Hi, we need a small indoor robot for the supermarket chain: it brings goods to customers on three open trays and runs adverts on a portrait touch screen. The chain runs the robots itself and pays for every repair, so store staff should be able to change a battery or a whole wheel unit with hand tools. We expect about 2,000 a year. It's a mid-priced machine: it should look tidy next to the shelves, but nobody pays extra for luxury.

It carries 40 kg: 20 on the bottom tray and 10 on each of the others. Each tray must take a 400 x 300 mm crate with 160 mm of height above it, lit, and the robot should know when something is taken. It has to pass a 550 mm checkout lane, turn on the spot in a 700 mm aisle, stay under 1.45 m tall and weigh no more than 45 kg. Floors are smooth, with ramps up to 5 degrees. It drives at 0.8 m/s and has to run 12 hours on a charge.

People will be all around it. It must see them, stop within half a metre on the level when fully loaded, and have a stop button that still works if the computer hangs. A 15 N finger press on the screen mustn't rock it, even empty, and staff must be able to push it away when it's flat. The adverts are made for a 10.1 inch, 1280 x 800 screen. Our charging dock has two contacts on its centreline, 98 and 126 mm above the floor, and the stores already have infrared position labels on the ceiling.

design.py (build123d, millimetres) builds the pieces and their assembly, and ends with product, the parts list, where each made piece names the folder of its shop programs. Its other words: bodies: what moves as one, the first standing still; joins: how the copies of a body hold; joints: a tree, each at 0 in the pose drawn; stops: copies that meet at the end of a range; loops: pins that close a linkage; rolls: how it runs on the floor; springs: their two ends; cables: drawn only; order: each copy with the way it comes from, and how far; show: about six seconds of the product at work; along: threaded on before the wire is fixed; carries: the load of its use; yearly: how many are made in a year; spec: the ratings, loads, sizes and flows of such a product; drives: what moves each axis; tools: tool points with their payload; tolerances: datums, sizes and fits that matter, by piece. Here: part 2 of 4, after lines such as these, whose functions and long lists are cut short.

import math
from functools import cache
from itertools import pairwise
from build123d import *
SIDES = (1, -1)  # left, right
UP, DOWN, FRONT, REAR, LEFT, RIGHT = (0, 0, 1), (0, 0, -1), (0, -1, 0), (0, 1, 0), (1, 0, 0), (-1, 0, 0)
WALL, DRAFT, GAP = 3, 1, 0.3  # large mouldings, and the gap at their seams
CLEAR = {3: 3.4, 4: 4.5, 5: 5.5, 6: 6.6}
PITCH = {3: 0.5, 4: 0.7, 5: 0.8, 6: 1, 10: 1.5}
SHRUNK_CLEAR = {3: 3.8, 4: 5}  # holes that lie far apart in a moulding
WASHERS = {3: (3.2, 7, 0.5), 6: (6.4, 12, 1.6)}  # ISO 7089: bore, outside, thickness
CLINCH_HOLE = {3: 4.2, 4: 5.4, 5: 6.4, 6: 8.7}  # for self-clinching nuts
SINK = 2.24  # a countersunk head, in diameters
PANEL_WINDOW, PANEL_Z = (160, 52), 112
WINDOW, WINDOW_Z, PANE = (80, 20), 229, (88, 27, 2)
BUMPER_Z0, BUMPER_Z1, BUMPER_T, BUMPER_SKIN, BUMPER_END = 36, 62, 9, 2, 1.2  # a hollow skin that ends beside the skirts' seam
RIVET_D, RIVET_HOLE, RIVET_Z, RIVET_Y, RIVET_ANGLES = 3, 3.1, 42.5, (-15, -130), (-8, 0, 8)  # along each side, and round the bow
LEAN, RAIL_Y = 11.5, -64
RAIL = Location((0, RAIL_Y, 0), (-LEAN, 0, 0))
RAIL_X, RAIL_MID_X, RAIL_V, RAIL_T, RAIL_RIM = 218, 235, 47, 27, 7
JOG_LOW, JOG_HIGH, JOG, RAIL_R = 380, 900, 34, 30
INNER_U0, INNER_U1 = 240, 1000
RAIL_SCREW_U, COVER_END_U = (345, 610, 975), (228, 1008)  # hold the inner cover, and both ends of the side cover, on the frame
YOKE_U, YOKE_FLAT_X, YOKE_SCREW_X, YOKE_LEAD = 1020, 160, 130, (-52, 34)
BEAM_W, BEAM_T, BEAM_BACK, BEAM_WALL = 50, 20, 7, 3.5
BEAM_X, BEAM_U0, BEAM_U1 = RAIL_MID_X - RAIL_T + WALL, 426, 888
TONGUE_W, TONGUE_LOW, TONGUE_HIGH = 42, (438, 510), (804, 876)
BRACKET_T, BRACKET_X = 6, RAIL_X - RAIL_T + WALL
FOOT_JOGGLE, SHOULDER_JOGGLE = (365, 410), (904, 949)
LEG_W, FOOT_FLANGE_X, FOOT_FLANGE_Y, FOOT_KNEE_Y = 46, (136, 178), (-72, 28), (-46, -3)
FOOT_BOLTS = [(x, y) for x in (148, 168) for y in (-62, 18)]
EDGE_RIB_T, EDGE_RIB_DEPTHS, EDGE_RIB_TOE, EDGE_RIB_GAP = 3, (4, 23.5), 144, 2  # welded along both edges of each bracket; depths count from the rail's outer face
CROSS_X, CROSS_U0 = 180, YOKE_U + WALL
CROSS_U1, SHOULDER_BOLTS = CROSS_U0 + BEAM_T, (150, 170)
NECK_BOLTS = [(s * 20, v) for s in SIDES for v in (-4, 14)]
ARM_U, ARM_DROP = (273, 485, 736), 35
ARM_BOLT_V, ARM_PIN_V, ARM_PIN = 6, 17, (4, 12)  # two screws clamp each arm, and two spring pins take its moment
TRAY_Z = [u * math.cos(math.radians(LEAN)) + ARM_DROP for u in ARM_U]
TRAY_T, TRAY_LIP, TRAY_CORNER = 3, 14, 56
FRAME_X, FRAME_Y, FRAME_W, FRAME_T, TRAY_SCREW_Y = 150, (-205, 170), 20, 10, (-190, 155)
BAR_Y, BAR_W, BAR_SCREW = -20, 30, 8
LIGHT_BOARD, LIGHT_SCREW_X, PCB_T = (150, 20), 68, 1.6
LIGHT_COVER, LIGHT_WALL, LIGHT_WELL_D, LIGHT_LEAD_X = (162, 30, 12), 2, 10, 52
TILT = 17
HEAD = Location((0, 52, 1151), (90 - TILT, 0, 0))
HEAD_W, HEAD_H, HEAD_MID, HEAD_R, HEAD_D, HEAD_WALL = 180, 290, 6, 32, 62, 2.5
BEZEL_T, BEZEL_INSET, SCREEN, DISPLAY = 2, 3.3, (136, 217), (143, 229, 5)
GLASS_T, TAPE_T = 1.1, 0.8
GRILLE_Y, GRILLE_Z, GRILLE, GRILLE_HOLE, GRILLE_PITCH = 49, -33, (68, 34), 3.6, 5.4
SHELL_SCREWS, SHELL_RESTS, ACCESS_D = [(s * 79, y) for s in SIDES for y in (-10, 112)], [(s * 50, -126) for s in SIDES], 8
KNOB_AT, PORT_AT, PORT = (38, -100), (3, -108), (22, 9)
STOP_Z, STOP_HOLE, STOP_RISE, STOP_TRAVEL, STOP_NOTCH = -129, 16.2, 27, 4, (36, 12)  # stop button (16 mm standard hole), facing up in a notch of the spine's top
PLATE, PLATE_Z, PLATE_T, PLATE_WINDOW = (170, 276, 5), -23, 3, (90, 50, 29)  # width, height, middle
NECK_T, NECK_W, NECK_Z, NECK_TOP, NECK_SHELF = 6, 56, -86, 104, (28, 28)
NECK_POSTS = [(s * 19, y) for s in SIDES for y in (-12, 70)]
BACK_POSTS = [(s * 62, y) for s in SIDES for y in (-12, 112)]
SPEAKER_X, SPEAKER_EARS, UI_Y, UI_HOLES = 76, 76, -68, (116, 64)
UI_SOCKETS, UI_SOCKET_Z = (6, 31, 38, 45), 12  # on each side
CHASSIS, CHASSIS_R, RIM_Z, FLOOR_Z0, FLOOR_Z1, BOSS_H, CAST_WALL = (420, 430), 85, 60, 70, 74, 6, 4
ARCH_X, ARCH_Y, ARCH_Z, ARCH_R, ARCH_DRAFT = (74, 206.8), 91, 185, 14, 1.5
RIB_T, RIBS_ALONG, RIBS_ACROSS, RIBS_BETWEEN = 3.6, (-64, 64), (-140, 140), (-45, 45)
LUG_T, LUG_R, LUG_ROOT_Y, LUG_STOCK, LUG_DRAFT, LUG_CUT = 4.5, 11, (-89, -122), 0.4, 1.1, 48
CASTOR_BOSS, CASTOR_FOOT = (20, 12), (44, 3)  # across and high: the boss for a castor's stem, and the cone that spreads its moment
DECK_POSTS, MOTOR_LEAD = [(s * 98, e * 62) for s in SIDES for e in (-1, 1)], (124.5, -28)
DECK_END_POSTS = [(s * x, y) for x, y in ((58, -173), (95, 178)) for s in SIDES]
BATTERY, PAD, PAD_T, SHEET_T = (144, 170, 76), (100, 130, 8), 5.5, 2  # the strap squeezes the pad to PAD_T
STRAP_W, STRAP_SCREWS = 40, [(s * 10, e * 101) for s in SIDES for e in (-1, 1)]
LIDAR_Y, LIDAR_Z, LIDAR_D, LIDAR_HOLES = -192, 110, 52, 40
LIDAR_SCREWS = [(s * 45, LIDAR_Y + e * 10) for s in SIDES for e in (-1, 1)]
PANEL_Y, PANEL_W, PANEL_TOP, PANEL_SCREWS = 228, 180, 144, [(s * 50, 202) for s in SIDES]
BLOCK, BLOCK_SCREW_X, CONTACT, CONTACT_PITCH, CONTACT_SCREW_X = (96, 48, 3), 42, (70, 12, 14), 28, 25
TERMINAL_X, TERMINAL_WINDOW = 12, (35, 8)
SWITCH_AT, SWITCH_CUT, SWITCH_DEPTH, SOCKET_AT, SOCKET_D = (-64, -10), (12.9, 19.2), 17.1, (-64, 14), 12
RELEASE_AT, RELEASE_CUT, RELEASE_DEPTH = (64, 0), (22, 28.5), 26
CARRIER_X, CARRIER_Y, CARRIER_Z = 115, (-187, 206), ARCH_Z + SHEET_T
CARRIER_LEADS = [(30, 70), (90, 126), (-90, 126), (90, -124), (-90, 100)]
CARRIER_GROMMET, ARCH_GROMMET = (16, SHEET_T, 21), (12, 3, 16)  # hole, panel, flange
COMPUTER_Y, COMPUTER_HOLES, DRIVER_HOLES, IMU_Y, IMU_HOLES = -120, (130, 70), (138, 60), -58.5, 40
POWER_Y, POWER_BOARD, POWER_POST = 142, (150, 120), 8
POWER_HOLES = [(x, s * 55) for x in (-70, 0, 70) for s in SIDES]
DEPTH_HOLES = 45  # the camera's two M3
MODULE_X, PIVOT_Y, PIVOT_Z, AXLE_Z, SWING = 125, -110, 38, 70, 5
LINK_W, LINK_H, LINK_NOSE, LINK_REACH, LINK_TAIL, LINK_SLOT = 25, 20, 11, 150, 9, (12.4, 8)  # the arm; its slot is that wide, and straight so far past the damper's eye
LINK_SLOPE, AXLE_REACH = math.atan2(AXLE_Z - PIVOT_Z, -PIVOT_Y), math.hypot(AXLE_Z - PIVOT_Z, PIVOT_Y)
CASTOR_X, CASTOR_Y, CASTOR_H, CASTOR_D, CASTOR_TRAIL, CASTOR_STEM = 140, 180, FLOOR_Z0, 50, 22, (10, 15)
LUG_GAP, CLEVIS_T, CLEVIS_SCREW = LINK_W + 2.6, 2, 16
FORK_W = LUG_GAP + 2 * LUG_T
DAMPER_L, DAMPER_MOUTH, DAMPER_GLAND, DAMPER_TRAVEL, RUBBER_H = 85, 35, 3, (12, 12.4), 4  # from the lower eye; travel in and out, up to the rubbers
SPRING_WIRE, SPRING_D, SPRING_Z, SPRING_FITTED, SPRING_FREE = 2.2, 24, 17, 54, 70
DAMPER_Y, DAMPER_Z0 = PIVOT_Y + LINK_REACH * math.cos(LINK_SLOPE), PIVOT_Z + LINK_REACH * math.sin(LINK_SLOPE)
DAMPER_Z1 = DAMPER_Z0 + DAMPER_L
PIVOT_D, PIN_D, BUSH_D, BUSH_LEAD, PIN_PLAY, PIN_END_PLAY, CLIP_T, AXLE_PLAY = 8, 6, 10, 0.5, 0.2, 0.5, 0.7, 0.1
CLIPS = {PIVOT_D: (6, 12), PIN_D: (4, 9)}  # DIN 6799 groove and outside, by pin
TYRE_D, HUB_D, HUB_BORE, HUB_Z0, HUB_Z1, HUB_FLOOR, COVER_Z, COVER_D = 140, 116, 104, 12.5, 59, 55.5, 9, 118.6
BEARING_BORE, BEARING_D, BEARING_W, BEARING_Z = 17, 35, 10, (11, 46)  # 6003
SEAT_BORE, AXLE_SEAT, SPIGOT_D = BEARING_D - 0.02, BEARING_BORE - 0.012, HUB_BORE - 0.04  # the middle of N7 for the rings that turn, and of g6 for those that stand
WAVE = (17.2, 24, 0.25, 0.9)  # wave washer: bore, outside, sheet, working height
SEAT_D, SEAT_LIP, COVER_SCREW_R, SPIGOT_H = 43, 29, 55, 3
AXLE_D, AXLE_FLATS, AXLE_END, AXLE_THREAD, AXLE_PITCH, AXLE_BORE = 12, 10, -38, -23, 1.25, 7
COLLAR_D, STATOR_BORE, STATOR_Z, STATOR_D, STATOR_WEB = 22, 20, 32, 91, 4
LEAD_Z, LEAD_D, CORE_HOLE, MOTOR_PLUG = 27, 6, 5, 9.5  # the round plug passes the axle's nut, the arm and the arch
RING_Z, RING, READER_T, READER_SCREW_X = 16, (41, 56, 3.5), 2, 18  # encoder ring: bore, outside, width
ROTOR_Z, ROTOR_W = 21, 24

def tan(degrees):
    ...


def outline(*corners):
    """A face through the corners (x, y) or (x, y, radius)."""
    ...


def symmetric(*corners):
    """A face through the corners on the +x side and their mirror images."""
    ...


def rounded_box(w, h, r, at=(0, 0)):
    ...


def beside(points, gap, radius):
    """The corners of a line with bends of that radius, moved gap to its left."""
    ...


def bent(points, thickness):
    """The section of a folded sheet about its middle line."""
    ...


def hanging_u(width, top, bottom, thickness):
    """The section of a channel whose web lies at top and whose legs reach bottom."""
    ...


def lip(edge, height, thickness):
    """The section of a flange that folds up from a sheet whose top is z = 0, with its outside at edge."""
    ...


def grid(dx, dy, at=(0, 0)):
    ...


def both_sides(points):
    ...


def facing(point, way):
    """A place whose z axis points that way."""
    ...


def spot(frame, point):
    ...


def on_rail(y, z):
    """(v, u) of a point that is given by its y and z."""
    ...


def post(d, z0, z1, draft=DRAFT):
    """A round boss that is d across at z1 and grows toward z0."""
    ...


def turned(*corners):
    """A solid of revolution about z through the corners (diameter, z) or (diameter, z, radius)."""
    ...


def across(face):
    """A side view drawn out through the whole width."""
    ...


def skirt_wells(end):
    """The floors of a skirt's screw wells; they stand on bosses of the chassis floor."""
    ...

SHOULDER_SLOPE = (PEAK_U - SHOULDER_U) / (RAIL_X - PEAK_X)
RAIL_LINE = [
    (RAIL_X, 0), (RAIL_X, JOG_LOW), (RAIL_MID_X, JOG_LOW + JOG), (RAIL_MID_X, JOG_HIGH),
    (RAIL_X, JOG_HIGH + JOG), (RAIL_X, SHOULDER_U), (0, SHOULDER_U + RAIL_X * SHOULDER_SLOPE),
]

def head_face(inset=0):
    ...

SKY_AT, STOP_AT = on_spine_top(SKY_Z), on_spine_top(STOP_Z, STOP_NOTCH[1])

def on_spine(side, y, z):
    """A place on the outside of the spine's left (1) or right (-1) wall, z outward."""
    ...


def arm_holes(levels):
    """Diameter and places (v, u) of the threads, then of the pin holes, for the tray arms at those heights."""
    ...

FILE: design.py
BRACKET_MID, TONGUE_MID = BRACKET_X + BRACKET_T / 2, BEAM_X + BEAM_BACK + BRACKET_T / 2


def make_left_foot_bracket():
    """Stands on a wheel arch, leans with the rail and steps out into the beam."""
    knee_z, top, w, leg = ARCH_Z + 3 * BRACKET_T, TONGUE_LOW[1] + 12, TONGUE_W / 2, LEG_W / 2
    (x0, x1), (y0, y1), (knee0, knee1) = FOOT_FLANGE_X, FOOT_FLANGE_Y, FOOT_KNEE_Y
    toe, heel = [on_rail(y, knee_z) for y in FOOT_KNEE_Y]
    flange = bent([(x0, ARCH_Z + BRACKET_T / 2), (BRACKET_MID, ARCH_Z + BRACKET_T / 2), (BRACKET_MID, knee_z)], BRACKET_T)
    sole = outline((x0, y0, 6), (x1, y0, 6), (x1, knee0, 2), (RAIL_X, knee0), (RAIL_X, knee1), (x1, knee1, 2), (x1, y1, 6), (x0, y1, 6))
    joggle = bent([(BRACKET_MID, 150), (BRACKET_MID, FOOT_JOGGLE[0]), (TONGUE_MID, FOOT_JOGGLE[1]), (TONGUE_MID, top)], BRACKET_T)
    edge = [(leg, COVER_END_U[0]), (leg, BEAM_U0 - EDGE_RIB_GAP), (w, BEAM_U0 - EDGE_RIB_GAP), (w, top - 5), (w - 2, top)]
    side = outline(toe, heel, *edge, *[(-v, u) for v, u in reversed(edge)])
    with BuildPart() as bracket:
        extrude(Plane.XZ * flange, 100, both=True)
        extrude(sole, 2 * ARCH_Z, both=True, mode=Mode.INTERSECT)
        add(RAIL * (across(side) & extrude(Plane.XZ * joggle, 80, both=True, mode=Mode.PRIVATE)))
        with Locations(*[(x, y, ARCH_Z) for x, y in FOOT_BOLTS]):
            Hole(CLEAR[6] / 2, BRACKET_T)
        for d, places in (*arm_holes(ARM_U[:1]), (6, [(0, u) for u in TONGUE_LOW]), (4, [(0, RAIL_SCREW_U[0])]), (SHRUNK_CLEAR[3], [(0, COVER_END_U[0])])):
            with Locations(*[RAIL * facing((RAIL_X, v, u), LEFT) for v, u in places]):
                Hole(d / 2, RAIL_T)
    return bracket.part


def make_right_foot_bracket():
    with BuildPart() as bracket:
        mirror(make_left_foot_bracket(), Plane.YZ)
    return bracket.part


def make_shoulder_bracket():
    low, high, w = TONGUE_HIGH[0] - 12, CROSS_U1 + BRACKET_T / 2, TONGUE_W / 2
    line = [(TONGUE_MID, low), (TONGUE_MID, SHOULDER_JOGGLE[0]), (BRACKET_MID, SHOULDER_JOGGLE[1]), (BRACKET_MID, high), (SHOULDER_BOLTS[0] - 12, high)]
    with BuildPart() as bracket:
        extrude(Plane.XZ * bent(line, BRACKET_T), w, both=True)
        chamfer([e for e in bracket.edges().group_by(Axis.Z)[0] if e.length < 2 * BRACKET_T], 2)
        with Locations(*[(x, 0, high) for x in SHOULDER_BOLTS]):
            Hole(CLEAR[6] / 2, BRACKET_T)
        for d, heights in ((6, TONGUE_HIGH), (4, RAIL_SCREW_U[2:]), (SHRUNK_CLEAR[3], COVER_END_U[1:])):
            with Locations(*[facing((RAIL_X, 0, u), LEFT) for u in heights]):
                Hole(d / 2, RAIL_T)
    return bracket.part


# The ribs fill the depth of the rail, so that each bracket is a channel with a gusset at its knee.
RIB_OUTER, RIB_INNER = (beside(RAIL_LINE, depth, RAIL_R) for depth in EDGE_RIB_DEPTHS)


def edge_rib(*corners):
    with BuildPart() as rib:
        extrude(Plane.XZ * outline(*corners), EDGE_RIB_T / 2, both=True)
    return rib.part


def foot_rib(end):
    """For the front (-1) or rear (1) edge of a foot bracket; its gusset stands on the flange and ends under the inner cover."""
    rear_face = end * (LEG_W + EDGE_RIB_T) / 2 + EDGE_RIB_T / 2
    low = (ARCH_Z + BRACKET_T) / math.cos(math.radians(LEAN)) + rear_face * tan(LEAN)
    top, gusset, inner_x = BEAM_U0 - EDGE_RIB_GAP, INNER_U0 - EDGE_RIB_GAP, RIB_INNER[0][0]
    return edge_rib(
        (EDGE_RIB_TOE, low), (BRACKET_X + BRACKET_T, low), (RIB_OUTER[0][0], INNER_U0 + 10, 20), *RIB_OUTER[1:3], (RIB_OUTER[2][0], top),
        (RIB_INNER[2][0], top), *RIB_INNER[2:0:-1], (inner_x, gusset, 2), (inner_x - 10, gusset, 6), (EDGE_RIB_TOE, low + 6),
    )


def make_front_foot_rib():
    return foot_rib(-1)


def make_rear_foot_rib():
    return foot_rib(1)


def make_shoulder_rib():
    """Runs round the bracket's knee, over the end of the crossbeam."""
    low, sole, heel = BEAM_U1 + EDGE_RIB_GAP, CROSS_U1 + 1, CROSS_X + 1
    x, u, _ = RIB_OUTER[5]
    return edge_rib(
        (RIB_OUTER[3][0], low), *RIB_OUTER[3:6], (CROSS_X, u + (x - CROSS_X) * SHOULDER_SLOPE, 10), (EDGE_RIB_TOE + 6, sole + 8), (EDGE_RIB_TOE + 6, sole),
        (heel, sole, 2), (heel, YOKE_U - 5, 4), (RIB_INNER[4][0], INNER_U1 + 4, 4), *RIB_INNER[4:2:-1], (RIB_INNER[3][0], low),
    )


# Frame of the head

ON_CROSSBEAM = HEAD.inverse() * RAIL * Location((0, 0, CROSS_U1))
NECK_MID = NECK_Z - NECK_T / 2
SHELF = Location((0, NECK_TOP, NECK_MID), (TILT - 90, 0, 0))  # level, for the ceiling camera
SKY_CAMERA_Y, SKY_SCREW_Y, SKY_CAMERA_HOLES = 12, 21, 14
SKY_SCREWS = both_sides([(SKY_CAMERA_HOLES / 2, SKY_SCREW_Y - SKY_CAMERA_Y)])


def make_neck_bracket():
    heel = spot(ON_CROSSBEAM, (0, BEAM_W / 2 - 2, NECK_T / 2))
    knee_y = heel.Y - (NECK_MID - heel.Z) * tan(TILT - LEAN)
    tip = spot(SHELF, (0, NECK_SHELF[1], 0))
    section = bent([(heel.Y, heel.Z), (knee_y, NECK_MID), (NECK_TOP, NECK_MID), (tip.Y, tip.Z)], NECK_T)
    front = symmetric((NECK_W / 2, -120), (NECK_W / 2, NECK_TOP - 12, 4), (NECK_SHELF[0] / 2, NECK_TOP - 12, 2), (NECK_SHELF[0] / 2, 120))
    with BuildPart() as bracket:
        extrude(Plane.YZ * section, NECK_W, both=True)
        extrude(front, -200, mode=Mode.INTERSECT)
        with Locations(*[(x, y, NECK_MID) for x, y in NECK_POSTS]):
            Hole(6 / 2, NECK_T)
        with Locations(*[ON_CROSSBEAM * Location(p) for p in NECK_BOLTS]):
            Hole(CLEAR[6] / 2, NECK_T)
        with Locations(*[SHELF * Location((s * SKY_CAMERA_HOLES / 2, SKY_SCREW_Y)) for s in SIDES]):
            Hole(CLEAR[3] / 2, NECK_T)
    return bracket.part


SPEAKER_SCREWS = [(s * SPEAKER_X, GRILLE_Y + e * SPEAKER_EARS / 2) for s in SIDES for e in SIDES]


def make_head_plate():
    with BuildPart() as plate:
        extrude(rounded_box(*PLATE[:2], HEAD_R - 6, (0, PLATE[2])), -PLATE_T)
        extrude(rounded_box(*PLATE_WINDOW[:2], 8, (0, PLATE_WINDOW[2])), -PLATE_T, mode=Mode.SUBTRACT)
        for d, places in ((CLEAR[6], NECK_POSTS), (CLINCH_HOLE[4], BACK_POSTS), (SHRUNK_CLEAR[3], SHELL_SCREWS), (3, SPEAKER_SCREWS + grid(*UI_HOLES, (0, UI_Y)))):
            with Locations(*places):
                Hole(d / 2)
    return plate.part


# Chassis and what it carries

CASTOR_HOLES = both_sides([(CASTOR_X, -CASTOR_Y), (CASTOR_X, CASTOR_Y)])
SKIRT_SCREWS = [(x, y) for end in (-1, 1) for x, y, _ in skirt_wells(end)]
FLOOR_SCREWS = STRAP_SCREWS + LIDAR_SCREWS + PANEL_SCREWS
ARCH_HOLES = both_sides(FOOT_BOLTS) + DECK_POSTS
BOARD_POSTS = [(x, POWER_Y + y) for x, y in POWER_HOLES]
UNIT_SCREWS = grid(*COMPUTER_HOLES, (0, COMPUTER_Y)) + grid(*DRIVER_HOLES)
IMU_SCREWS = both_sides([(IMU_HOLES / 2, IMU_Y)])
CLEVIS_HOLES = both_sides([(MODULE_X, DAMPER_Y + e * CLEVIS_SCREW) for e in SIDES])


def tower(width, length, radius, place, top, inset):
    """A hollow that rises from the chassis floor, or the room that lies inset under its skin."""
    mouth = RIM_Z if inset else FLOOR_Z0
    grow = (FLOOR_Z1 - mouth) * tan(ARCH_DRAFT) - inset
    with BuildPart() as body:
        extrude(Plane.XY.offset(mouth) * rounded_box(width + 2 * grow, length + 2 * grow, radius + grow, place), top - mouth - inset, taper=ARCH_DRAFT)
        fillet(body.edges().group_by(Axis.Z)[-1], CAST_WALL + 1.5 - inset)
    return body.part


def towers(inset=0):
    """The two wheel arches."""
    return [tower(ARCH_X[1] - ARCH_X[0], 2 * ARCH_Y, ARCH_R, (s * sum(ARCH_X) / 2, 0), ARCH_Z, inset) for s in SIDES]


def lugs():
    """The two lugs, as cast, between which a wheel arm swings."""
    tip, lean = PIVOT_Z - LUG_R, (FLOOR_Z0 - PIVOT_Z + LUG_R) * tan(LUG_DRAFT)
    inner, outer = LUG_GAP / 2 - LUG_STOCK, FORK_W / 2 + LUG_STOCK
    root = [(outer + lean, FLOOR_Z0, 1.5), (outer + lean + 2, FLOOR_Z0), (outer + lean + 2, FLOOR_Z0 + 1), (inner - lean, FLOOR_Z0 + 1), (inner - lean, FLOOR_Z0)]
    near, far = LUG_ROOT_Y
    side = outline((near, FLOOR_Z0 + 1), (PIVOT_Y + LUG_R - 2, tip, LUG_R - 2), (PIVOT_Y - LUG_R, tip, LUG_R - 2), (far, FLOOR_Z0 + 1))
    with BuildPart() as pair:
        extrude(Plane.XZ * outline((inner, tip), (outer, tip), *root), 150, both=True)
        add(across(side), mode=Mode.INTERSECT)
        mirror(about=Plane.YZ)
    return pair.part


def chassis_floor():
    """Floor and rim; the die parts on the floor's underside, so that the metal enters in its plane."""
    face = Plane.XY.offset(FLOOR_Z0) * rounded_box(*CHASSIS, CHASSIS_R)
    with BuildPart() as body:
        for z in (FLOOR_Z1, RIM_Z):
            extrude(face, z - FLOOR_Z0, taper=ARCH_DRAFT)
        fillet(body.edges().group_by(Axis.Z)[-1], 1.5)
    return body.part


def inside_rim():
    with BuildPart() as room:
        face = rounded_box(CHASSIS[0] - 2 * CAST_WALL, CHASSIS[1] - 2 * CAST_WALL, CHASSIS_R - CAST_WALL)
        extrude(Plane.XY.offset(RIM_Z) * face, FLOOR_Z0 - RIM_Z, taper=3)
        fillet(room.edges().group_by(Axis.Z)[-1], 1.5)
    return room.part


def cored_boss(d, core, height):
    """A boss that stands on z = 0, with a round at its root, and the lead that is cored for the drill."""
    foot = d + 2 * height * tan(3)
    boss = turned((0, -1), (foot + 4, -1), (foot + 4, 0), (foot, 0, 1.5), (d, height), (0, height))
    return boss, post(core - 2 * height * tan(3), height, 0, 3)


def castor_boss():
    """Stands on z = 0, and is cored for the drill."""
    (d, height), (foot, rise) = CASTOR_BOSS, CASTOR_FOOT
    core = CASTOR_STEM[0] - PITCH[CASTOR_STEM[0]] - 0.4
    return turned((0, 0), (foot, 0), (d + 1, rise, 1.5), (d, height), (core, height), (core - 1.2, 0.5), (0, 0.5))


@cache
def chassis_casting():
    ribs = [((x, 0), 0, CHASSIS[1] - 3) for x in RIBS_ALONG] + [((0, y), 90, CHASSIS[0] - 3) for y in RIBS_ACROSS]
    ribs += [((0, y), 90, 2 * RIBS_ALONG[1]) for y in RIBS_BETWEEN]
    rib = symmetric((RIB_T / 2 - 0.3, RIM_Z + 1), (RIB_T / 2 + 0.3, FLOOR_Z0, 1.5), (RIB_T + 1, FLOOR_Z0), (RIB_T + 1, FLOOR_Z0 + 1))
    with BuildPart() as casting:
        add(chassis_floor())
        add(towers())
        fillet([e for root in casting.faces().filter_by(Plane.XY).group_by(Axis.Z)[1][0].inner_wires() for e in root.edges()], 1)
        add(inside_rim(), mode=Mode.SUBTRACT)
        for at, angle, length in ribs:
            extrude(Plane((*at, 0), x_dir=LEFT if angle == 0 else REAR, z_dir=FRONT if angle == 0 else LEFT) * rib, length / 2 - 1, both=True)
        add(towers(CAST_WALL), mode=Mode.SUBTRACT)
        with GridLocations(2 * MODULE_X, 0, 2, 1):
            add(lugs())
        with Locations(*[(x, y, FLOOR_Z1) for x, y in CASTOR_HOLES]):
            add(castor_boss())
        for d, root, end, places in (
            (4, FLOOR_Z1, FLOOR_Z1 + BOSS_H, SKIRT_SCREWS), (4, FLOOR_Z0, FLOOR_Z0 - 4, FLOOR_SCREWS), (6, ARCH_Z - CAST_WALL, ARCH_Z - 12, ARCH_HOLES),
        ):
            boss, lead = cored_boss(d + 5.5, d - PITCH[d] - 0.4, abs(end - root))
            with Locations(*[facing((x, y, root), (0, 0, end - root)) for x, y in places]):
                add(boss)
                add(lead, mode=Mode.SUBTRACT)
    return casting.part


def make_chassis():
    with BuildPart() as chassis:
        add(chassis_casting())
        for d, places in (
            (CASTOR_STEM[0], CASTOR_HOLES),
            (6, ARCH_HOLES),
            (4, SKIRT_SCREWS + FLOOR_SCREWS),
            (CLEAR[5], CLEVIS_HOLES),
            (ARCH_GROMMET[0], both_sides([MOTOR_LEAD])),
        ):
            with Locations(*places):
                Hole(d / 2)
        with Locations(*[(x, y, ARCH_Z) for x, y in both_sides([MOTOR_LEAD])]):
            Hole(ARCH_GROMMET[2] / 2 + 2, CAST_WALL - ARCH_GROMMET[1])
        for side in SIDES:  # the lugs are milled, then reamed in line: they set the direction of the wheels
            with Locations((side * MODULE_X, PIVOT_Y, 0)):
                Box(LUG_GAP, LUG_CUT, FLOOR_Z0, align=(Align.CENTER, Align.CENTER, Align.MIN), mode=Mode.SUBTRACT)
                with GridLocations(FORK_W + LUG_T, 0, 2, 1):
                    Box(LUG_T, LUG_CUT, PIVOT_Z + LUG_R, align=(Align.CENTER, Align.CENTER, Align.MIN), mode=Mode.SUBTRACT)
                with Locations(cross_hole(0, PIVOT_Z)):
                    Hole(PIVOT_D / 2, FORK_W)
    return chassis.part


def hat(half, top, reach):
    """The section of a strap with two feet on the chassis floor; half and top are its middle line."""
    foot = FLOOR_Z1 + SHEET_T / 2
    return bent([(-reach, foot), (-half, foot), (-half, top), (half, top), (half, foot), (reach, foot)], SHEET_T)


def make_battery_strap():
    top = FLOOR_Z1 + PAD_T + BATTERY[2] + SHEET_T / 2
    with BuildPart() as strap:
        extrude(Plane.YZ * hat(BATTERY[1] / 2 + 2 + SHEET_T / 2, top, STRAP_SCREWS[1][1] + 8), STRAP_W / 2, both=True)
        with Locations(*STRAP_SCREWS):
            Hole(CLEAR[4] / 2)
    return strap.part


def make_battery_pad():
    with BuildPart() as pad:
        extrude(rounded_box(*PAD[:2], 6), PAD[2])
    return pad.part


def make_lidar_bracket():
    with BuildPart() as bracket:
        extrude(Plane.XZ.offset(-LIDAR_Y) * hat(32, LIDAR_Z - SHEET_T / 2, LIDAR_SCREWS[0][0] + 8), 27, both=True)
        for d, places in ((CLEAR[4], LIDAR_SCREWS), (CLEAR[3], grid(LIDAR_HOLES, LIDAR_HOLES, (0, LIDAR_Y)))):
            with Locations(*places):
                Hole(d / 2)
    return bracket.part


ON_PANEL = Location(Plane((0, PANEL_Y, PANEL_Z), x_dir=(-1, 0, 0), z_dir=REAR))
CONTACT_SCREWS = grid(2 * CONTACT_SCREW_X, CONTACT_PITCH)


def make_rear_panel():
    y, z = PANEL_Y - SHEET_T / 2, FLOOR_Z1 + SHEET_T / 2
    with BuildPart() as panel:
        extrude(Plane.YZ * bent([(PANEL_SCREWS[0][1] - 9, z), (y, z), (y, PANEL_TOP)], SHEET_T), PANEL_W / 2, both=True)
        with BuildSketch(Plane(ON_PANEL)):
            RectangleRounded(CONTACT[0] - 6, BLOCK[1] - 6, 4)
            for place, cut in ((SWITCH_AT, SWITCH_CUT), (RELEASE_AT, RELEASE_CUT)):
                with Locations(place):
                    Rectangle(*cut)
            with Locations(SOCKET_AT):
                Circle(SOCKET_D / 2 + 0.1)
            with Locations(*both_sides([(BLOCK_SCREW_X, 0)])):
                Circle(CLINCH_HOLE[3] / 2)
        extrude(amount=-SHEET_T, mode=Mode.SUBTRACT)
        with Locations(*PANEL_SCREWS):
            Hole(CLEAR[4] / 2)
    return panel.part


def make_contact_block():
    with BuildPart() as block:
        with BuildSketch():
            RectangleRounded(*BLOCK[:2], 4)
            with GridLocations(0, CONTACT_PITCH, 1, 2):
                SlotOverall(*TERMINAL_WINDOW, mode=Mode.SUBTRACT)
        extrude(amount=BLOCK[2])
        for d, places in ((CLEAR[4], CONTACT_SCREWS), (CLEAR[3], both_sides([(BLOCK_SCREW_X, 0)]))):
            with Locations(*places):
                Hole(d / 2)
    return block.part


def make_contact():
    length, width, height = CONTACT
    with BuildPart() as contact:
        extrude(Plane.YZ * rounded_box(width, height, 2, (0, height / 2)), length / 2, both=True)
        for d, places in ((4, both_sides([(CONTACT_SCREW_X, 0)])), (3, [(TERMINAL_X, 0)])):
            with Locations(*places):
                Hole(d / 2, 9)
    return contact.part


def make_board_carrier():
    (y0, y1), flat_x = CARRIER_Y, CARRIER_X - 2 * SHEET_T
    camera_z = WINDOW_Z - CARRIER_Z
    with BuildPart() as carrier:
        extrude(symmetric((flat_x, y0 + 2 * SHEET_T, 8), (flat_x, y1, 8)), -SHEET_T)
        for side in SIDES:
            extrude(Plane.XZ.offset(-10 - y0 - 2 * SHEET_T) * lip(side * CARRIER_X, 14, SHEET_T), y0 - y1 + 24)
        extrude(Plane.YZ * lip(y0, camera_z + 11, SHEET_T), 40, both=True)
        for d, places in (
            (CLEAR[6], DECK_POSTS),
            (CARRIER_GROMMET[0], CARRIER_LEADS),
            (CLINCH_HOLE[6], DECK_END_POSTS),
            (CLINCH_HOLE[4], UNIT_SCREWS),
            (CLINCH_HOLE[3], BOARD_POSTS + IMU_SCREWS),
        ):
            with Locations(*places):
                Hole(d / 2)
        with Locations(*[facing((s * DEPTH_HOLES / 2, y0, camera_z), FRONT) for s in SIDES]):
            Hole(CLEAR[3] / 2, SHEET_T)
    return carrier.part


# Suspension


def cross_hole(y, z):
    return facing((0, y, z), (1, 0, 0))


def make_wheel_arm():
    """One bar along x from its pivot, so that both bushes share one bore; it holds the axle by its flats, and its forked tail works the damper."""
    slot_w, slot_past = LINK_SLOT
    with BuildPart() as arm:
        with Locations((-LINK_NOSE, 0)):
            Box(LINK_NOSE + LINK_REACH + LINK_TAIL, LINK_W, LINK_H, align=(Align.MIN, Align.CENTER, Align.CENTER))
        with Locations(*[facing((0, s * LINK_W / 2, 0), (0, s, 0)) for s in SIDES]):
            CounterSinkHole(BUSH_D / 2, BUSH_D / 2 + BUSH_LEAD, LINK_W, 90)
        with Locations(facing((LINK_REACH, 0, 0), REAR)):
            Hole((PIN_D + PIN_PLAY) / 2)
        extrude(Plane.XZ * Pos(AXLE_REACH, 0) * flatted(AXLE_PLAY), LINK_W, both=True, mode=Mode.SUBTRACT)
        with BuildSketch():
            SlotCenterPoint((LINK_REACH + LINK_TAIL, 0), (LINK_REACH - slot_past, 0), slot_w)
        extrude(amount=LINK_H, both=True, mode=Mode.SUBTRACT)
    return arm.part


def make_damper_clevis():
    top, half = ARCH_Z - CAST_WALL, CLEVIS_SCREW + 8
    side = symmetric((9, DAMPER_Z1 - 9, 6), (half, top - 14, 4), (half, top + 5))
    with BuildPart() as clevis:
        extrude(Plane.XZ * hanging_u(LINK_W, top, DAMPER_Z1 - 15, CLEVIS_T), 50, both=True)
        add(across(side), mode=Mode.INTERSECT)
        with Locations(cross_hole(0, DAMPER_Z1)):
            Hole((PIN_D + PIN_PLAY) / 2)
        with Locations(*[(0, e * CLEVIS_SCREW, top) for e in SIDES]):
            Hole(CLINCH_HOLE[5] / 2, CLEVIS_T)
    return clevis.part


def pin_profile(d, grip):
    """Corners (diameter, z) of a headed pin, from its tip to its head; the head bears at z = 0."""
    shank, groove, start = d - 0.04, CLIPS[d][0], -grip - PIN_END_PLAY
    end = start - CLIP_T - 0.1
    return [(shank - 1, end - 2), (shank, end - 1.5), (shank, end), (groove, end), (groove, start), (shank, start), (shank, 0), (d + 4, 0), (d + 4, 1.5), (d + 3, 2)]


def pin(d, grip):
    corners = pin_profile(d, grip)
    return turned((0, corners[0][1]), *corners, (0, corners[-1][1]))


def make_pivot_pin():
    return pin(PIVOT_D, FORK_W)


def make_damper_pin():
    return pin(PIN_D, LINK_W)


def tube(d, bore, length):
    with BuildPart() as body:
        Cylinder(d / 2, length)
        Hole(bore / 2)
    return body.part


# Hub motor


def flatted(play=0):
    """The section of the axle's end."""
    with BuildSketch() as face:
        Circle((AXLE_D + play) / 2)
        Rectangle(AXLE_FLATS + play, 2 * AXLE_D, mode=Mode.INTERSECT)
    return face.sketch


def axle_profile():
    """Corners (diameter, z) of the axle, from its threaded end outward."""
    inner, outer, seat = BEARING_Z[0] + BEARING_W + WAVE[3], BEARING_Z[1], STATOR_BORE + 0.04
    return [
        (AXLE_D - 2, AXLE_END), (AXLE_D, AXLE_END + 1), (AXLE_D, 0), (AXLE_SEAT - 0.6, 0), (AXLE_SEAT, 0.3), (AXLE_SEAT, inner),
        (COLLAR_D, inner), (COLLAR_D, STATOR_Z), (seat, STATOR_Z), (seat, outer - 0.5), (seat - 1, outer), (AXLE_SEAT, outer),
        (AXLE_SEAT, outer + BEARING_W - 0.5), (AXLE_SEAT - 1, outer + BEARING_W),
    ]


def make_axle():
    corners, floor = axle_profile(), LEAD_Z + 3
    with BuildPart() as axle:
        add(turned((AXLE_BORE, AXLE_END), *corners, (0, corners[-1][1]), (0, floor + AXLE_BORE / 2 * tan(20)), (AXLE_BORE, floor)))
        with Locations(*[(0, s * (AXLE_FLATS / 2 + 2), 0) for s in SIDES]):
            Box(2 * AXLE_D, 4, -AXLE_END, align=(Align.CENTER, Align.CENTER, Align.MAX), mode=Mode.SUBTRACT)
        with Locations(facing((0, 0, LEAD_Z), REAR)):  # right through, so that it can be deburred: phases leave on one side, signal cores on the other
            Hole(CORE_HOLE / 2)
    return axle.part


def hub_d(z):
    return HUB_D - 2 * (z - HUB_Z0) * tan(DRAFT)


def hub_profile(stock=0):
    """Corners (diameter, z) of the wheel hub, with that much machining stock."""
    shoulder, floor, boss = ROTOR_Z + ROTOR_W, BEARING_Z[1] + BEARING_W, BEARING_Z[1]
    inside = HUB_BORE - 2
    rim = [(inside, shoulder), (HUB_BORE, shoulder), (HUB_BORE, HUB_Z0 + 0.5), (HUB_BORE + 1, HUB_Z0)]
    seat = [(SEAT_LIP, floor), (SEAT_BORE, floor), (SEAT_BORE, boss + 0.5), (SEAT_BORE + 1, boss)]
    if stock:
        rim = [(inside, shoulder), (HUB_BORE - stock, HUB_Z0 - stock)]
        seat = [(SEAT_LIP + 0.8, floor - stock), (BEARING_D - 2 * stock - 0.8, floor - stock), (BEARING_D - 2 * stock, boss)]
    return [
        (0, HUB_Z1), (0, floor + 0.6), (SEAT_LIP - 1, floor + 0.6), *seat, (SEAT_D, boss), (SEAT_D + 1, HUB_FLOOR, 1.5),
        (inside - 1, HUB_FLOOR, 2), *rim, (hub_d(HUB_Z0 - stock), HUB_Z0 - stock), (hub_d(HUB_Z1), HUB_Z1, 4),
    ]


COVER_SCREWS = [(COVER_SCREW_R * math.cos(math.radians(a)), COVER_SCREW_R * math.sin(math.radians(a))) for a in range(0, 360, 60)]


def make_wheel_hub():
    with BuildPart() as hub:
        add(turned(*hub_profile()))
        with Locations(*[(x, y, HUB_Z0) for x, y in COVER_SCREWS]):
            Hole(3 / 2, 8.5)
    return hub.part


def cover_profile(stock=0):
    """Corners (diameter, z) of the wheel cover, with that much machining stock."""
    floor, boss, top, spigot = BEARING_Z[0], BEARING_Z[0] + BEARING_W, HUB_Z0 + SPIGOT_H, SPIGOT_D
    rim = [(COVER_D, HUB_Z0), (spigot, HUB_Z0), (spigot, top - 0.5), (spigot - 1, top)]
    seat = [(SEAT_BORE + 1, boss), (SEAT_BORE, boss - 0.5), (SEAT_BORE, floor), (SEAT_LIP, floor)]
    pilot_d = RING[0] - 0.04  # centres the encoder ring
    pilot = [(SEAT_D + (boss - RING_Z) / (boss - HUB_Z0), RING_Z), (pilot_d, RING_Z), (pilot_d, boss - 0.5), (pilot_d - 1, boss)]
    if stock:
        pilot = [(SEAT_D, boss)]
        rim = [(COVER_D, HUB_Z0 + stock), (spigot + 2 * stock + 0.3, HUB_Z0 + stock, 0.6), (spigot + 2 * stock, top)]
        seat = [(BEARING_D - 2 * stock, boss), (BEARING_D - 2 * stock - 0.8, floor + stock, 0.6), (SEAT_LIP, floor + stock)]
    return [(SEAT_LIP, COVER_Z), (COVER_D + 0.2, COVER_Z), *rim, (spigot - 6, top), (spigot - 6.4, HUB_Z0, 1), (SEAT_D + 1, HUB_Z0, 1), *pilot, *seat]


def make_wheel_cover():
    with BuildPart() as cover:
        add(turned(*cover_profile()))
        with Locations(*[facing((x, y, COVER_Z), DOWN) for x, y in COVER_SCREWS]):
            CounterSinkHole(CLEAR[3] / 2, 3 * SINK / 2, HUB_Z0 - COVER_Z, 90)
    return cover.part


def make_tyre():
    z0, z1 = HUB_Z0, HUB_Z1 - 4
    return turned((hub_d(z0), z0), (TYRE_D, z0, 7), (TYRE_D, z1, 7), (hub_d(z1), z1))


# Standard parts

ON_TOP, BELOW = (Align.CENTER, Align.CENTER, Align.MIN), (Align.CENTER, Align.CENTER, Align.MAX)
KEY = {3: 2, 4: 2.5, 5: 3, 6: 4}  # hexagon sockets of button and countersunk heads


def screw(d, length, head, key):
    with BuildPart() as body:
        add(turned((0, -length), (0.8 * d, -length), (d, 0.1 * d - length), *head, (0, head[-1][1])))
        with BuildSketch(Plane.XY.offset(head[-1][1])):
            RegularPolygon(key / 2, 6, major_radius=False)
        extrude(amount=-0.35 * d, mode=Mode.SUBTRACT)
    return body.part

@cache
def button_screw(d, length):
    across_head, high = {3: 5.7, 4: 7.6, 5: 9.5, 6: 10.5}[d], 0.55 * d
    return screw(d, length, [(d, 0), (across_head, 0), (across_head, 0.15 * high), (0.85 * across_head, 0.55 * high), (0.5 * across_head, high)], KEY[d])


@cache
def cap_screw(d, length):
    across_head = {4: 7, 6: 10}[d]
    return screw(d, length, [(d, 0), (across_head, 0), (across_head, 0.9 * d), (0.9 * across_head, d)], d - 1)


@cache
def sunk_screw(d, length):
    return screw(d, length, [(d, d * (1 - SINK) / 2), (SINK * d, 0)], KEY[d])


def make_flanged_screw():
    return screw(4, 8, [(4, 0), (9.4, 0), (9.4, 0.6), (7.2, 0.6), (6.2, 1.5), (3.8, 2.2)], KEY[4])


def tapping_screw(length):
    with BuildPart() as body:
        add(turned((0, -length), (0.6, -length), (2.9, 2.3 - length), (2.9, 0), (5.5, 0), (5.5, 1.4), (3.6, 2.4), (0, 2.4)))
        with Locations((0, 0, 2.4)):
            for angle in (0, 90):
                Box(2.8, 0.6, 2.4, rotation=(0, 0, angle), mode=Mode.SUBTRACT)
    return body.part


def make_spring_pin():
    """ISO 8752, as fitted; its slot lies in the line of the load."""
    d, length = ARM_PIN
    with BuildPart() as body:
        add(turned((d - 1.6, 0), (d - 0.8, 0), (d, -0.75), (d, 0.75 - length), (d - 0.8, -length), (d - 1.6, -length)))
        Box(0.5, d, length, align=(Align.CENTER, Align.MIN, Align.MAX), mode=Mode.SUBTRACT)
    return body.part


def make_wave_washer():
    bore, outside, thickness, high = WAVE
    wave, turns = (high - thickness) / 2, [math.radians(a) for a in range(0, 360, 10)]
    rims = [Edge.make_spline([(d / 2 * math.cos(a), d / 2 * math.sin(a), wave + wave * math.cos(3 * a)) for a in turns], periodic=True) for d in (bore, outside)]
    with BuildPart() as body:
        extrude(Face.make_surface_from_curves(*rims), thickness, dir=UP)
    return body.part


def make_outer_ring():
    """A 6003's outer ring, with its seals set back from the faces."""
    lip, back = SEAT_LIP + 0.4, 0.5
    return turned((23.2, back), (lip, back), (lip, 0), (BEARING_D, 0), (BEARING_D, BEARING_W), (lip, BEARING_W), (lip, BEARING_W - back), (23.2, BEARING_W - back))


def make_snap_rivet():
    """As set: its pin has spread the legs behind the work."""
    grip, spread = WALL + BUMPER_SKIN, RIVET_HOLE + 1.2
    with BuildPart() as rivet:
        add(turned((0, 1.6), (4, 1.6), (6.4, 0.6), (6.4, 0), (RIVET_D, 0), (RIVET_D, -grip), (spread, -grip - 0.05), (spread, -grip - 0.8), (2.4, -7.5), (0, -7.5)))
        with Locations((0, 0, -1.5)):
            Box(1, 2 * RIVET_D, 6, align=BELOW, mode=Mode.SUBTRACT)
    return rivet.part


def hexagon(flats, height, bore=0):
    with BuildPart() as body:
        with BuildSketch():
            RegularPolygon(flats / 2, 6, major_radius=False)
            if bore:
                Circle(bore / 2, mode=Mode.SUBTRACT)
        extrude(amount=height)
    return body.part


STANDOFFS = {6: (60, 10, 10, 12), 4: (40, 8, 7, 8), 3: (POWER_POST, 6, 5.5, 6)}  # length, stud, flats, depth of thread
RELIEF = 0.75  # the undercut of a stud, in pitches


def spacer(d, length, flats, depth):
    with BuildPart() as body:
        Cylinder(0.59 * flats, length, align=ON_TOP)
        chamfer(body.edges().filter_by(GeomType.CIRCLE), 0.08 * flats)
        with BuildSketch():
            RegularPolygon(flats / 2, 6, major_radius=False, rotation=30)
        extrude(amount=length, mode=Mode.INTERSECT)
        with Locations((0, 0, length)):
            Hole(d / 2, depth)
    return body.part


@cache
def standoff(d):
    (length, stud, flats, depth), relief = STANDOFFS[d], RELIEF * PITCH[d]
    with BuildPart() as body:
        add(spacer(d, length, flats, depth))
        Cylinder(d / 2 - 0.65 * PITCH[d], relief, align=BELOW)
        with Locations((0, 0, -relief)):
            Cylinder(d / 2, stud - relief, align=BELOW)
        chamfer(body.edges().group_by(Axis.Z)[0], 0.6 * PITCH[d])
    return body.part


def e_clip(d):
    groove, outside = CLIPS[d]
    with BuildPart() as clip:
        with BuildSketch():
            Circle(outside / 2)
            Circle(groove / 2, mode=Mode.SUBTRACT)
            Rectangle(outside, 0.85 * groove, align=(Align.MIN, Align.CENTER), mode=Mode.SUBTRACT)
        extrude(amount=CLIP_T)
    return clip.part


def ring(bore, d, z0, z1):
    return turned((bore, z0), (d, z0), (d, z1), (bore, z1))


def washer(d):
    bore, outside, thickness = WASHERS[d]
    return ring(bore, outside, 0, thickness)


def make_pivot_bush():
    return turned((PIVOT_D, 1), (PIVOT_D, -4.5), (BUSH_D - 0.4, -4.5), (BUSH_D + 0.04, -3.9), (BUSH_D + 0.04, 0), (15, 0), (15, 1))  # as sold for an H7 bore


def clinch_nut(d):
    outside, height = {3: (6.3, 1.5), 4: (7.9, 2), 5: (8.7, 2), 6: (11, 4)}[d]
    return turned((d, -0.9), (CLINCH_HOLE[d], -0.9), (CLINCH_HOLE[d], 0), (outside, 0), (outside, height), (d, height))


def slit(body):
    """A bush or grommet that is cut open, so that it goes round a finished lead."""
    with BuildPart() as cut:
        add(body)
        Box(20, 0.2, 20, align=(Align.MIN, Align.CENTER, Align.CENTER), mode=Mode.SUBTRACT)
    return cut.part


def make_lead_bush():
    return slit(turned((LEAD_D, -1.5), (10, -1.5), (10, 0), (AXLE_BORE + 0.1, 0), (AXLE_BORE + 0.1, 5), (LEAD_D, 5)))


def make_cable_clip():
    with BuildPart() as clip:
        with BuildSketch(Plane.XZ):
            with Locations((0, 3.2)):
                RectangleRounded(13, 6.4, 0.8)
                RectangleRounded(11, 4.4, 1, mode=Mode.SUBTRACT)
            with Locations((0, 6)):
                Rectangle(2.5, 2, mode=Mode.SUBTRACT)
        extrude(amount=6, both=True)
    return clip.part


def make_ring_terminal():
    with BuildPart() as terminal:
        with BuildSketch():
            Circle(3.3)
            Rectangle(6, 3.4, align=(Align.MIN, Align.CENTER))
            Circle(1.6, mode=Mode.SUBTRACT)
        extrude(amount=0.8)
        with Locations(facing((0, 0, 2), LEFT)):
            add(turned((2.4, 4.7), (4, 4.7), (4, 5.5), (4.9, 5.5), (4.9, 16), (4, 16), (4, 9.5), (2.4, 9.5)))  # barrel and sleeve
    return terminal.part


def grommet(hole, panel, flange):
    barb = [(hole, -panel), (hole + 1.2, -panel), (hole - 2, -panel - 3), (hole - 4, -panel - 3)]
    return slit(turned((hole - 4, 2, 0.4), (flange, 2, 0.8), (flange, 0, 0.8), (hole, 0), *barb))


# Bought units


def make_castor_head():
    d, length = CASTOR_STEM
    return turned((0, -8.4), (17, -8.4), (17, -6.4), (12, -6.4), (12, -4), (36, -4), (36, 0, 2), (d, 0), (d, length - 1), (d - 2, length), (0, length))


CASTOR_AXLE = (CASTOR_TRAIL, 0, CASTOR_D / 2 - CASTOR_H)


def make_castor_fork():
    with BuildPart() as fork:
        with BuildSketch(Plane.XZ):
            with Locations(CASTOR_AXLE[::2]):
                Circle(7.8)
            with Locations((0, -5.2)):
                Rectangle(25, 2)
            make_hull()
        extrude(amount=13, both=True)
        with Locations((0, 0, -6.2)):
            Box(2 * CASTOR_D, 22, CASTOR_H, align=BELOW, mode=Mode.SUBTRACT)
            Cylinder(18, 2, align=ON_TOP)  # lower race
        Hole(6.1, 7)
        with Locations(facing(CASTOR_AXLE, REAR)):
            add(turned((0, -15.4), (10.2, -15.4), (10.2, -11), (6, -11), (6, 11), (10.2, 11), (10.2, 15.4), (0, 15.4)))  # riveted axle
    return fork.part


def make_castor_wheel():
    half = [(6.2, 10.8), (13.8, 10.8), (13.8, 4.5), (37, 4.5), (37, 9), (CASTOR_D, 9, 3.6)]
    with BuildPart() as wheel:
        with Locations(facing(CASTOR_AXLE, REAR)):
            add(turned(*half, *[(d, -z, *r) for d, z, *r in reversed(half)]))
    return wheel.part


def damper_eye(z, width):
    with BuildPart() as eye:
        with Locations(cross_hole(0, z)):
            add(tube(13, PIN_D + 0.1, width - 0.4))
    return eye.part


def spring_seat(z, way, root_d):
    """Corners (diameter, z) of a collar that the spring bears on at z, and of the spigot that centres it; way points into the spring."""
    collar, spigot = SPRING_D + 1, SPRING_D - 2 * SPRING_WIRE - 0.6
    return [(root_d, z - 2 * way), (collar, z - 2 * way), (collar, z), (spigot, z), (spigot, z + 2 * way)]


RUBBER_Z = (DAMPER_MOUTH - DAMPER_TRAVEL[0] - RUBBER_H, DAMPER_MOUTH + DAMPER_GLAND + DAMPER_TRAVEL[1])  # on the spring seat, and under the piston


def make_damper_body():
    top, gland = SPRING_Z + SPRING_FITTED, DAMPER_MOUTH + DAMPER_GLAND
    bore = [(6.1, DAMPER_MOUTH), (6.1, gland), (12.1, gland), (12.1, top + 1), (0, top + 1)]
    with BuildPart() as body:
        add(turned((0, DAMPER_L - 5), (10, DAMPER_L - 5), *spring_seat(top, -1, 10), (17, top - 2), (17, DAMPER_MOUTH), *bore))
        add(damper_eye(DAMPER_L, LINK_W - 2 * CLEVIS_T))
    return body.part


def make_damper_rod():
    piston = RUBBER_Z[1] + RUBBER_H
    with BuildPart() as rod:
        add(turned((0, 5), (10, 5), *spring_seat(SPRING_Z, 1, 10), (6, RUBBER_Z[0]), (6, piston), (12, piston), (12, piston + 3), (0, piston + 3)))
        add(damper_eye(0, LINK_SLOT[0]))
    return rod.part


def make_damper_spring():
    return ring(SPRING_D - 2 * SPRING_WIRE, SPRING_D, 0, SPRING_FITTED)


READER_SCREWS = both_sides([(READER_SCREW_X, 0)])


def make_stator():
    z0, z1, web = ROTOR_Z + 1, ROTOR_Z + ROTOR_W - 1, STATOR_Z + STATOR_WEB
    with BuildPart() as stator:
        add(turned((STATOR_BORE, STATOR_Z), (58, STATOR_Z), (58, z0), (68, z0), (68, z1), (58, z1), (58, web), (31, web), (31, z1 + 1), (STATOR_BORE, z1 + 1)))
        with Locations((0, 0, (z0 + z1) / 2)):
            with PolarLocations(37.5, 27):  # wound teeth
                Box(10, 6.4, z1 - z0 + 7)
            with PolarLocations(STATOR_D / 2 - 1.8, 27):
                Box(3.2, 8.4, z1 - z0)
        with Locations(*READER_SCREWS):
            Hole(3 / 2)
    return stator.part


def make_rotor():
    with BuildPart() as rotor:
        add(ring(HUB_BORE - 6, HUB_BORE - 0.05, ROTOR_Z, ROTOR_Z + ROTOR_W))
        with Locations((0, 0, ROTOR_Z + ROTOR_W / 2)):
            with PolarLocations(STATOR_D / 2 + 2.3, 30):  # magnets
                Box(3.4, 9, ROTOR_W)
    return rotor.part


def make_encoder_board():
    """Its plate is centred on the axle's collar and screwed to the stator; its head stands 1 off the ring."""
    head = RING_Z + RING[2] + 1
    with BuildPart() as reader:
        revolve(Plane.XZ.rotated((0, 0, -125)) * outline((22, head), (28, head), (28, STATOR_Z), (22, STATOR_Z)), Axis.Z, 70)
        add(ring(COLLAR_D + 0.1, 46, STATOR_Z - READER_T, STATOR_Z))
        with Locations(*READER_SCREWS):
            Hole(3.2 / 2)
    return reader.part


def add_sockets(places, size=(11, 6)):
    """Keyed sockets in the unit that is being built; each place has z outward."""
    with Locations(*places):
        Box(*size, 12, mode=Mode.SUBTRACT)
        with Locations((0, size[1] / 2, 0)):
            Box(3, 2, 12, mode=Mode.SUBTRACT)


def on_wall(point, way):
    return Location(Plane(point, x_dir=Vector(UP).cross(Vector(way)), z_dir=way))


def make_battery():
    with BuildPart() as battery:
        Box(*BATTERY, align=ON_TOP)
        fillet(battery.edges(), 3)
        add_sockets([Location((*CARRIER_LEADS[0], BATTERY[2]))], (16, 8))
    return battery.part


def make_lidar():
    with BuildPart() as lidar:
        extrude(rounded_box(54, 54, 5), 37)
        add(turned((0, 37), (LIDAR_D, 37), (LIDAR_D - 5, 64, 3), (0, 64)))
        with GridLocations(LIDAR_HOLES, LIDAR_HOLES, 2, 2):
            Hole(3 / 2, 6)
        add_sockets([on_wall((0, 27, 18), REAR)])
    return lidar.part


def cased_unit(size, holes, sockets, fins=0):
    """A finned case on a flange with four holes."""
    width, depth, height = size
    with BuildPart() as unit:
        extrude(rounded_box(holes[0] + 10, depth, 3), SHEET_T)
        extrude(rounded_box(width, depth, 3), height)
        with GridLocations(*holes, 2, 2):
            Hole(CLEAR[4] / 2)
        with Locations((0, 0, height)):
            with GridLocations(width / (fins + 1), 0, fins, 1):
                Box(width / (fins + 1) / 2, depth, 10, mode=Mode.SUBTRACT)
        add_sockets(sockets)
    return unit.part


SOCKET_Z = 16
COMPUTER, DRIVER = (118, 90, 36), (126, 84, 31)
COMPUTER_SOCKETS = {  # side and y; each has 50 of free room before it
    "power": (1, -85), "status": (1, -99), "battery": (1, -113), "lidar": (1, -127), "head": (1, -141), "depth camera": (1, -155),
    "inertial unit": (-1, -85), "CAN": (-1, -99), "light 1": (-1, -113), "light 2": (-1, -127), "light 3": (-1, -141),
}
DRIVER_SOCKETS = {"front bumper": (1, -28), "CAN": (-1, -28), "rear bumper": (-1, 16)}
DRIVER_POWER_X, DRIVER_STOP_X = -15, -50  # in its rear wall


def make_computer():
    sides = [on_wall((s * COMPUTER[0] / 2, y - COMPUTER_Y, SOCKET_Z), (s, 0, 0)) for s, y in COMPUTER_SOCKETS.values()]
    return cased_unit(COMPUTER, COMPUTER_HOLES, sides, 11)


def make_wheel_driver():
    w, d, _ = DRIVER
    rear = [on_wall((x, d / 2, SOCKET_Z), REAR) for x in (DRIVER_POWER_X, DRIVER_STOP_X)]
    with BuildPart() as driver:
        add(cased_unit(DRIVER, DRIVER_HOLES, rear + [on_wall((s * w / 2, y, SOCKET_Z), (s, 0, 0)) for s, y in DRIVER_SOCKETS.values()], 12))
        with Locations(*[on_wall((s * w / 2, 0, SOCKET_Z), (s, 0, 0)) for s in SIDES]):  # round, keyed sockets for the motors
            Hole(MOTOR_PLUG / 2, 6)
            with Locations((0, MOTOR_PLUG / 2)):
                Box(2, 2, 12, mode=Mode.SUBTRACT)
    return driver.part


def make_inertial_unit():
    with BuildPart() as unit:
        extrude(rounded_box(IMU_HOLES + 8, 24, 3), SHEET_T)
        extrude(rounded_box(30, 24, 2), 22)
        with GridLocations(IMU_HOLES, 0, 2, 1):
            Hole(CLEAR[3] / 2)
        add_sockets([on_wall((-15, 0, SOCKET_Z), RIGHT)], (9, 4))
    return unit.part


def make_depth_camera():
    with BuildPart() as camera:
        extrude(rounded_box(80, 24, 11), 25)
        with GridLocations(DEPTH_HOLES, 0, 2, 1):
            Hole(3 / 2, 6)
        with Locations(*[(x, 0, 25) for x in (-25, -8, 8, 25)]):
            Hole(4, 1)  # lenses and projector
        add_sockets([facing((40, 0, 8), (1, 0, 0))], (5, 5))
    return camera.part


def make_tray_camera():
    with BuildPart() as camera:
        Box(24, 14, 4, align=ON_TOP)
        Cylinder(4, LIGHT_COVER[2] - PCB_T - 0.5, align=ON_TOP)
        with Locations((12, 3, 2.2)):
            Box(8, 5, 2.4, mode=Mode.SUBTRACT)  # socket
    return camera.part


def make_ceiling_camera():
    with BuildPart() as camera:
        extrude(rounded_box(26, 26, 2), 18)
        Cylinder(8, 28, align=ON_TOP)
        with Locations(*SKY_SCREWS):
            Hole(3 / 2, 8)
    return camera.part


def make_display():
    with BuildPart() as display:
        Box(*SCREEN, TAPE_T, align=ON_TOP)
        Box(*DISPLAY, align=BELOW)
    return display.part


def make_cover_glass():
    """Comes bonded over the display's whole face, and lies on the shell's ledge: a touch presses it onto its seat."""
    with BuildPart() as glass:
        extrude(Plane.XY.offset(TAPE_T) * head_face(BEZEL_INSET), GLASS_T)
    return glass.part


def make_head_controller():
    with BuildPart() as board:
        with Locations((0, 0, 4)):
            Box(UI_HOLES[0] + 8, UI_HOLES[1] + 8, PCB_T, align=ON_TOP)
            Box(36, 36, 12, align=ON_TOP)  # processor under its sink
            with Locations((0, UI_HOLES[1] / 2 - 4)):
                Box(100, 14, 15, align=ON_TOP)  # row of sockets
        with GridLocations(*UI_HOLES, 2, 2):
            Cylinder(3, 4, align=ON_TOP)
            Hole(3.2 / 2)
        add_sockets([on_wall((s * x, UI_HOLES[1] / 2 + 3, UI_SOCKET_Z), REAR) for s in SIDES for x in UI_SOCKETS], (5.5, 5))
    return board.part


def make_speaker():
    with BuildPart() as speaker:
        extrude(rounded_box(14, SPEAKER_EARS + 8, 3), SHEET_T)
        extrude(rounded_box(16, 64, 2), 26)
        with GridLocations(0, SPEAKER_EARS, 1, 2):
            Hole(CLEAR[3] / 2)
        extrude(Plane.YZ.offset(8) * rounded_box(54, 20, 9, (0, 14)), -2, mode=Mode.SUBTRACT)  # cone
    return speaker.part


def make_stop_body():
    return turned((0, -9.5), (16, -9.5), (16, 0), (20, 0), (20, 5, 1.2), (13.4, 5), (13.4, 0), (0, 0))


def make_stop_head():
    with BuildPart() as head:
        add(turned((0, 4.2), (13.1, 4.2), (13.1, 13), (30, 13, 1.5), (30, STOP_RISE, 7), (0, STOP_RISE)))
        with BuildSketch(Plane.XY.offset(STOP_RISE)):  # arrows that show the way to turn
            for angle in (0, 120, 240):
                SlotArc(CenterArc((0, 0), 5.7, angle, 60), 1.05)
            with PolarLocations(5.7, 3):
                RegularPolygon(2.1, 3, rotation=30)
        extrude(amount=-0.7, mode=Mode.SUBTRACT)
    return head.part


def make_stop_nut():
    with BuildPart() as nut:
        add(ring(16, 20, -6, -2))
        with PolarLocations(10, 12):
            Hole(1)
    return nut.part


STOP_TABS, STOP_DEPTH = grid(8.8, 13.3), 34


def make_stop_contacts():
    with BuildPart() as contacts:
        extrude(Plane.XY.offset(-9.5) * rounded_box(20, 20, 2), -6)
        with Locations((0, 0, -15.5)):
            with GridLocations(8.8, 0, 2, 1):
                Box(8.5, 17.8, 12.5, align=BELOW)
        with Locations(*[(x, y, -STOP_DEPTH) for x, y in STOP_TABS]):
            Box(2.8, 0.5, 6, align=ON_TOP)
    return contacts.part


def make_volume_control():
    return turned((0, -WALL - 10), (16, -WALL - 10), (16, -WALL), (7, -WALL), (7, 5), (6.05, 5), (6.05, -WALL - 2), (13, -WALL - 2), (13, -WALL - 5), (0, -WALL - 5))


def make_volume_shaft():
    return turned((0, -WALL - 4.95), (12, -WALL - 4.95), (12, -WALL - 2.05), (6, -WALL - 2.05), (6, 19.5), (5, 20), (0, 20))


def make_volume_knob():
    return turned((0, 20), (6, 20), (6, 6), (16, 6), (16, 1), (28, 1), (26, 28, 3), (0, 28))


def make_service_port():
    with BuildPart() as port:
        extrude(rounded_box(PORT[0] + 4, PORT[1] + 4, 6), 1.5)
        extrude(rounded_box(*PORT, 4), -14)
        with Locations((0, 0, 1.5)):
            Box(12.5, 5, 18, mode=Mode.SUBTRACT)  # USB A
    return port.part


def make_main_switch():
    with BuildPart() as switch:
        Box(SWITCH_CUT[0] - 0.2, SWITCH_CUT[1] - 0.2, 11, align=BELOW)
        Box(4.8, 7.8, SWITCH_DEPTH, align=BELOW)
        Box(15, 21, 2, align=ON_TOP)
        extrude(Plane.YZ * outline((-8.3, 2), (8.3, 2), (8.3, 5), (-8.3, 3)), 5, both=True)
    return switch.part


def make_brake_release():
    with BuildPart() as switch:
        Box(RELEASE_CUT[0] - 0.2, RELEASE_CUT[1] - 0.2, 17, align=BELOW)
        Box(17.3, 12, RELEASE_DEPTH, align=BELOW)  # four tabs in their sleeves
        Box(25, 31, 2, align=ON_TOP)
        extrude(Plane.YZ * outline((-12, 2), (12, 2), (12, 7), (-12, 3)), 9, both=True)
    return switch.part


def make_charge_socket():
    with BuildPart() as socket:
        add(turned((0, -14), (SOCKET_D, -14), (SOCKET_D, 0), (13.8, 0), (13.8, 2), (6.3, 2), (6.3, -8), (2.45, -8), (2.45, 1), (0, 1)))
        with Locations((0, 0, -14)):
            with GridLocations(0, 4, 1, 2):
                Box(2.2, 0.4, 4.5, align=BELOW)
    return socket.part


# Places of the copies; left comes before right, front before rear, low before high

TURN = [Location(), Rot(0, 0, 180)]
RAILS = [RAIL * turn for turn in TURN]
MODULES = [Pos(s * MODULE_X, 0, 0) for s in SIDES]
SLOPE = Rot(math.degrees(LINK_SLOPE), 0, 0)
WHEEL_ARMS = [place * Pos(0, PIVOT_Y, PIVOT_Z) * SLOPE * Rot(0, 0, 90) for place in MODULES]
DAMPERS = [place * Pos(0, DAMPER_Y, DAMPER_Z0) for place in MODULES]
WHEELS = [Pos(s * (MODULE_X + LINK_W / 2), 0, AXLE_Z) * SLOPE * Rot(0, s * 90, 0) for s in SIDES]
BEARINGS = [place * Pos(0, 0, z) for place in WHEELS for z in BEARING_Z]
CASTOR_PLACES = [Location((x, y, CASTOR_H), (0, 0, 90)) for x, y in CASTOR_HOLES]
LEVELS = [Pos(0, 0, z) for z in TRAY_Z]
LIGHTS = [place * Location((0, BAR_Y, -TRAY_T - FRAME_T), (0, 180, 0)) for place in LEVELS[1:]] + [RAIL * Location((0, 0, YOKE_U), (0, 180, 0))]
ON_CARRIER = Pos(0, 0, CARRIER_Z)
PLATE_BACK = PLATE_Z - PLATE_T
STOP = HEAD * STOP_AT
ON_LEDGE = HEAD * Pos(0, 0, -BEZEL_T)
KNOB = HEAD * on_spine(-1, *KNOB_AT)
DEPTH_CAMERA = on_wall((0, CARRIER_Y[0], WINDOW_Z), FRONT)
SKY_CAMERA = HEAD * SHELF * Pos(0, SKY_CAMERA_Y, NECK_T / 2)


def on_level(points, z, way=UP, frame=Location()):
    """Places at the height z whose z axes point that way."""
    return [frame * facing((x, y, z), way) for x, y in points]


def on_module(side, y, z, reach, way=1):
    """A place on a suspension module, reach from its middle plane, z outward (1) or inward (-1) and x up."""
    return Location(Plane((side * (MODULE_X + way * reach), y, z), x_dir=UP, z_dir=(way * side, 0, 0)))
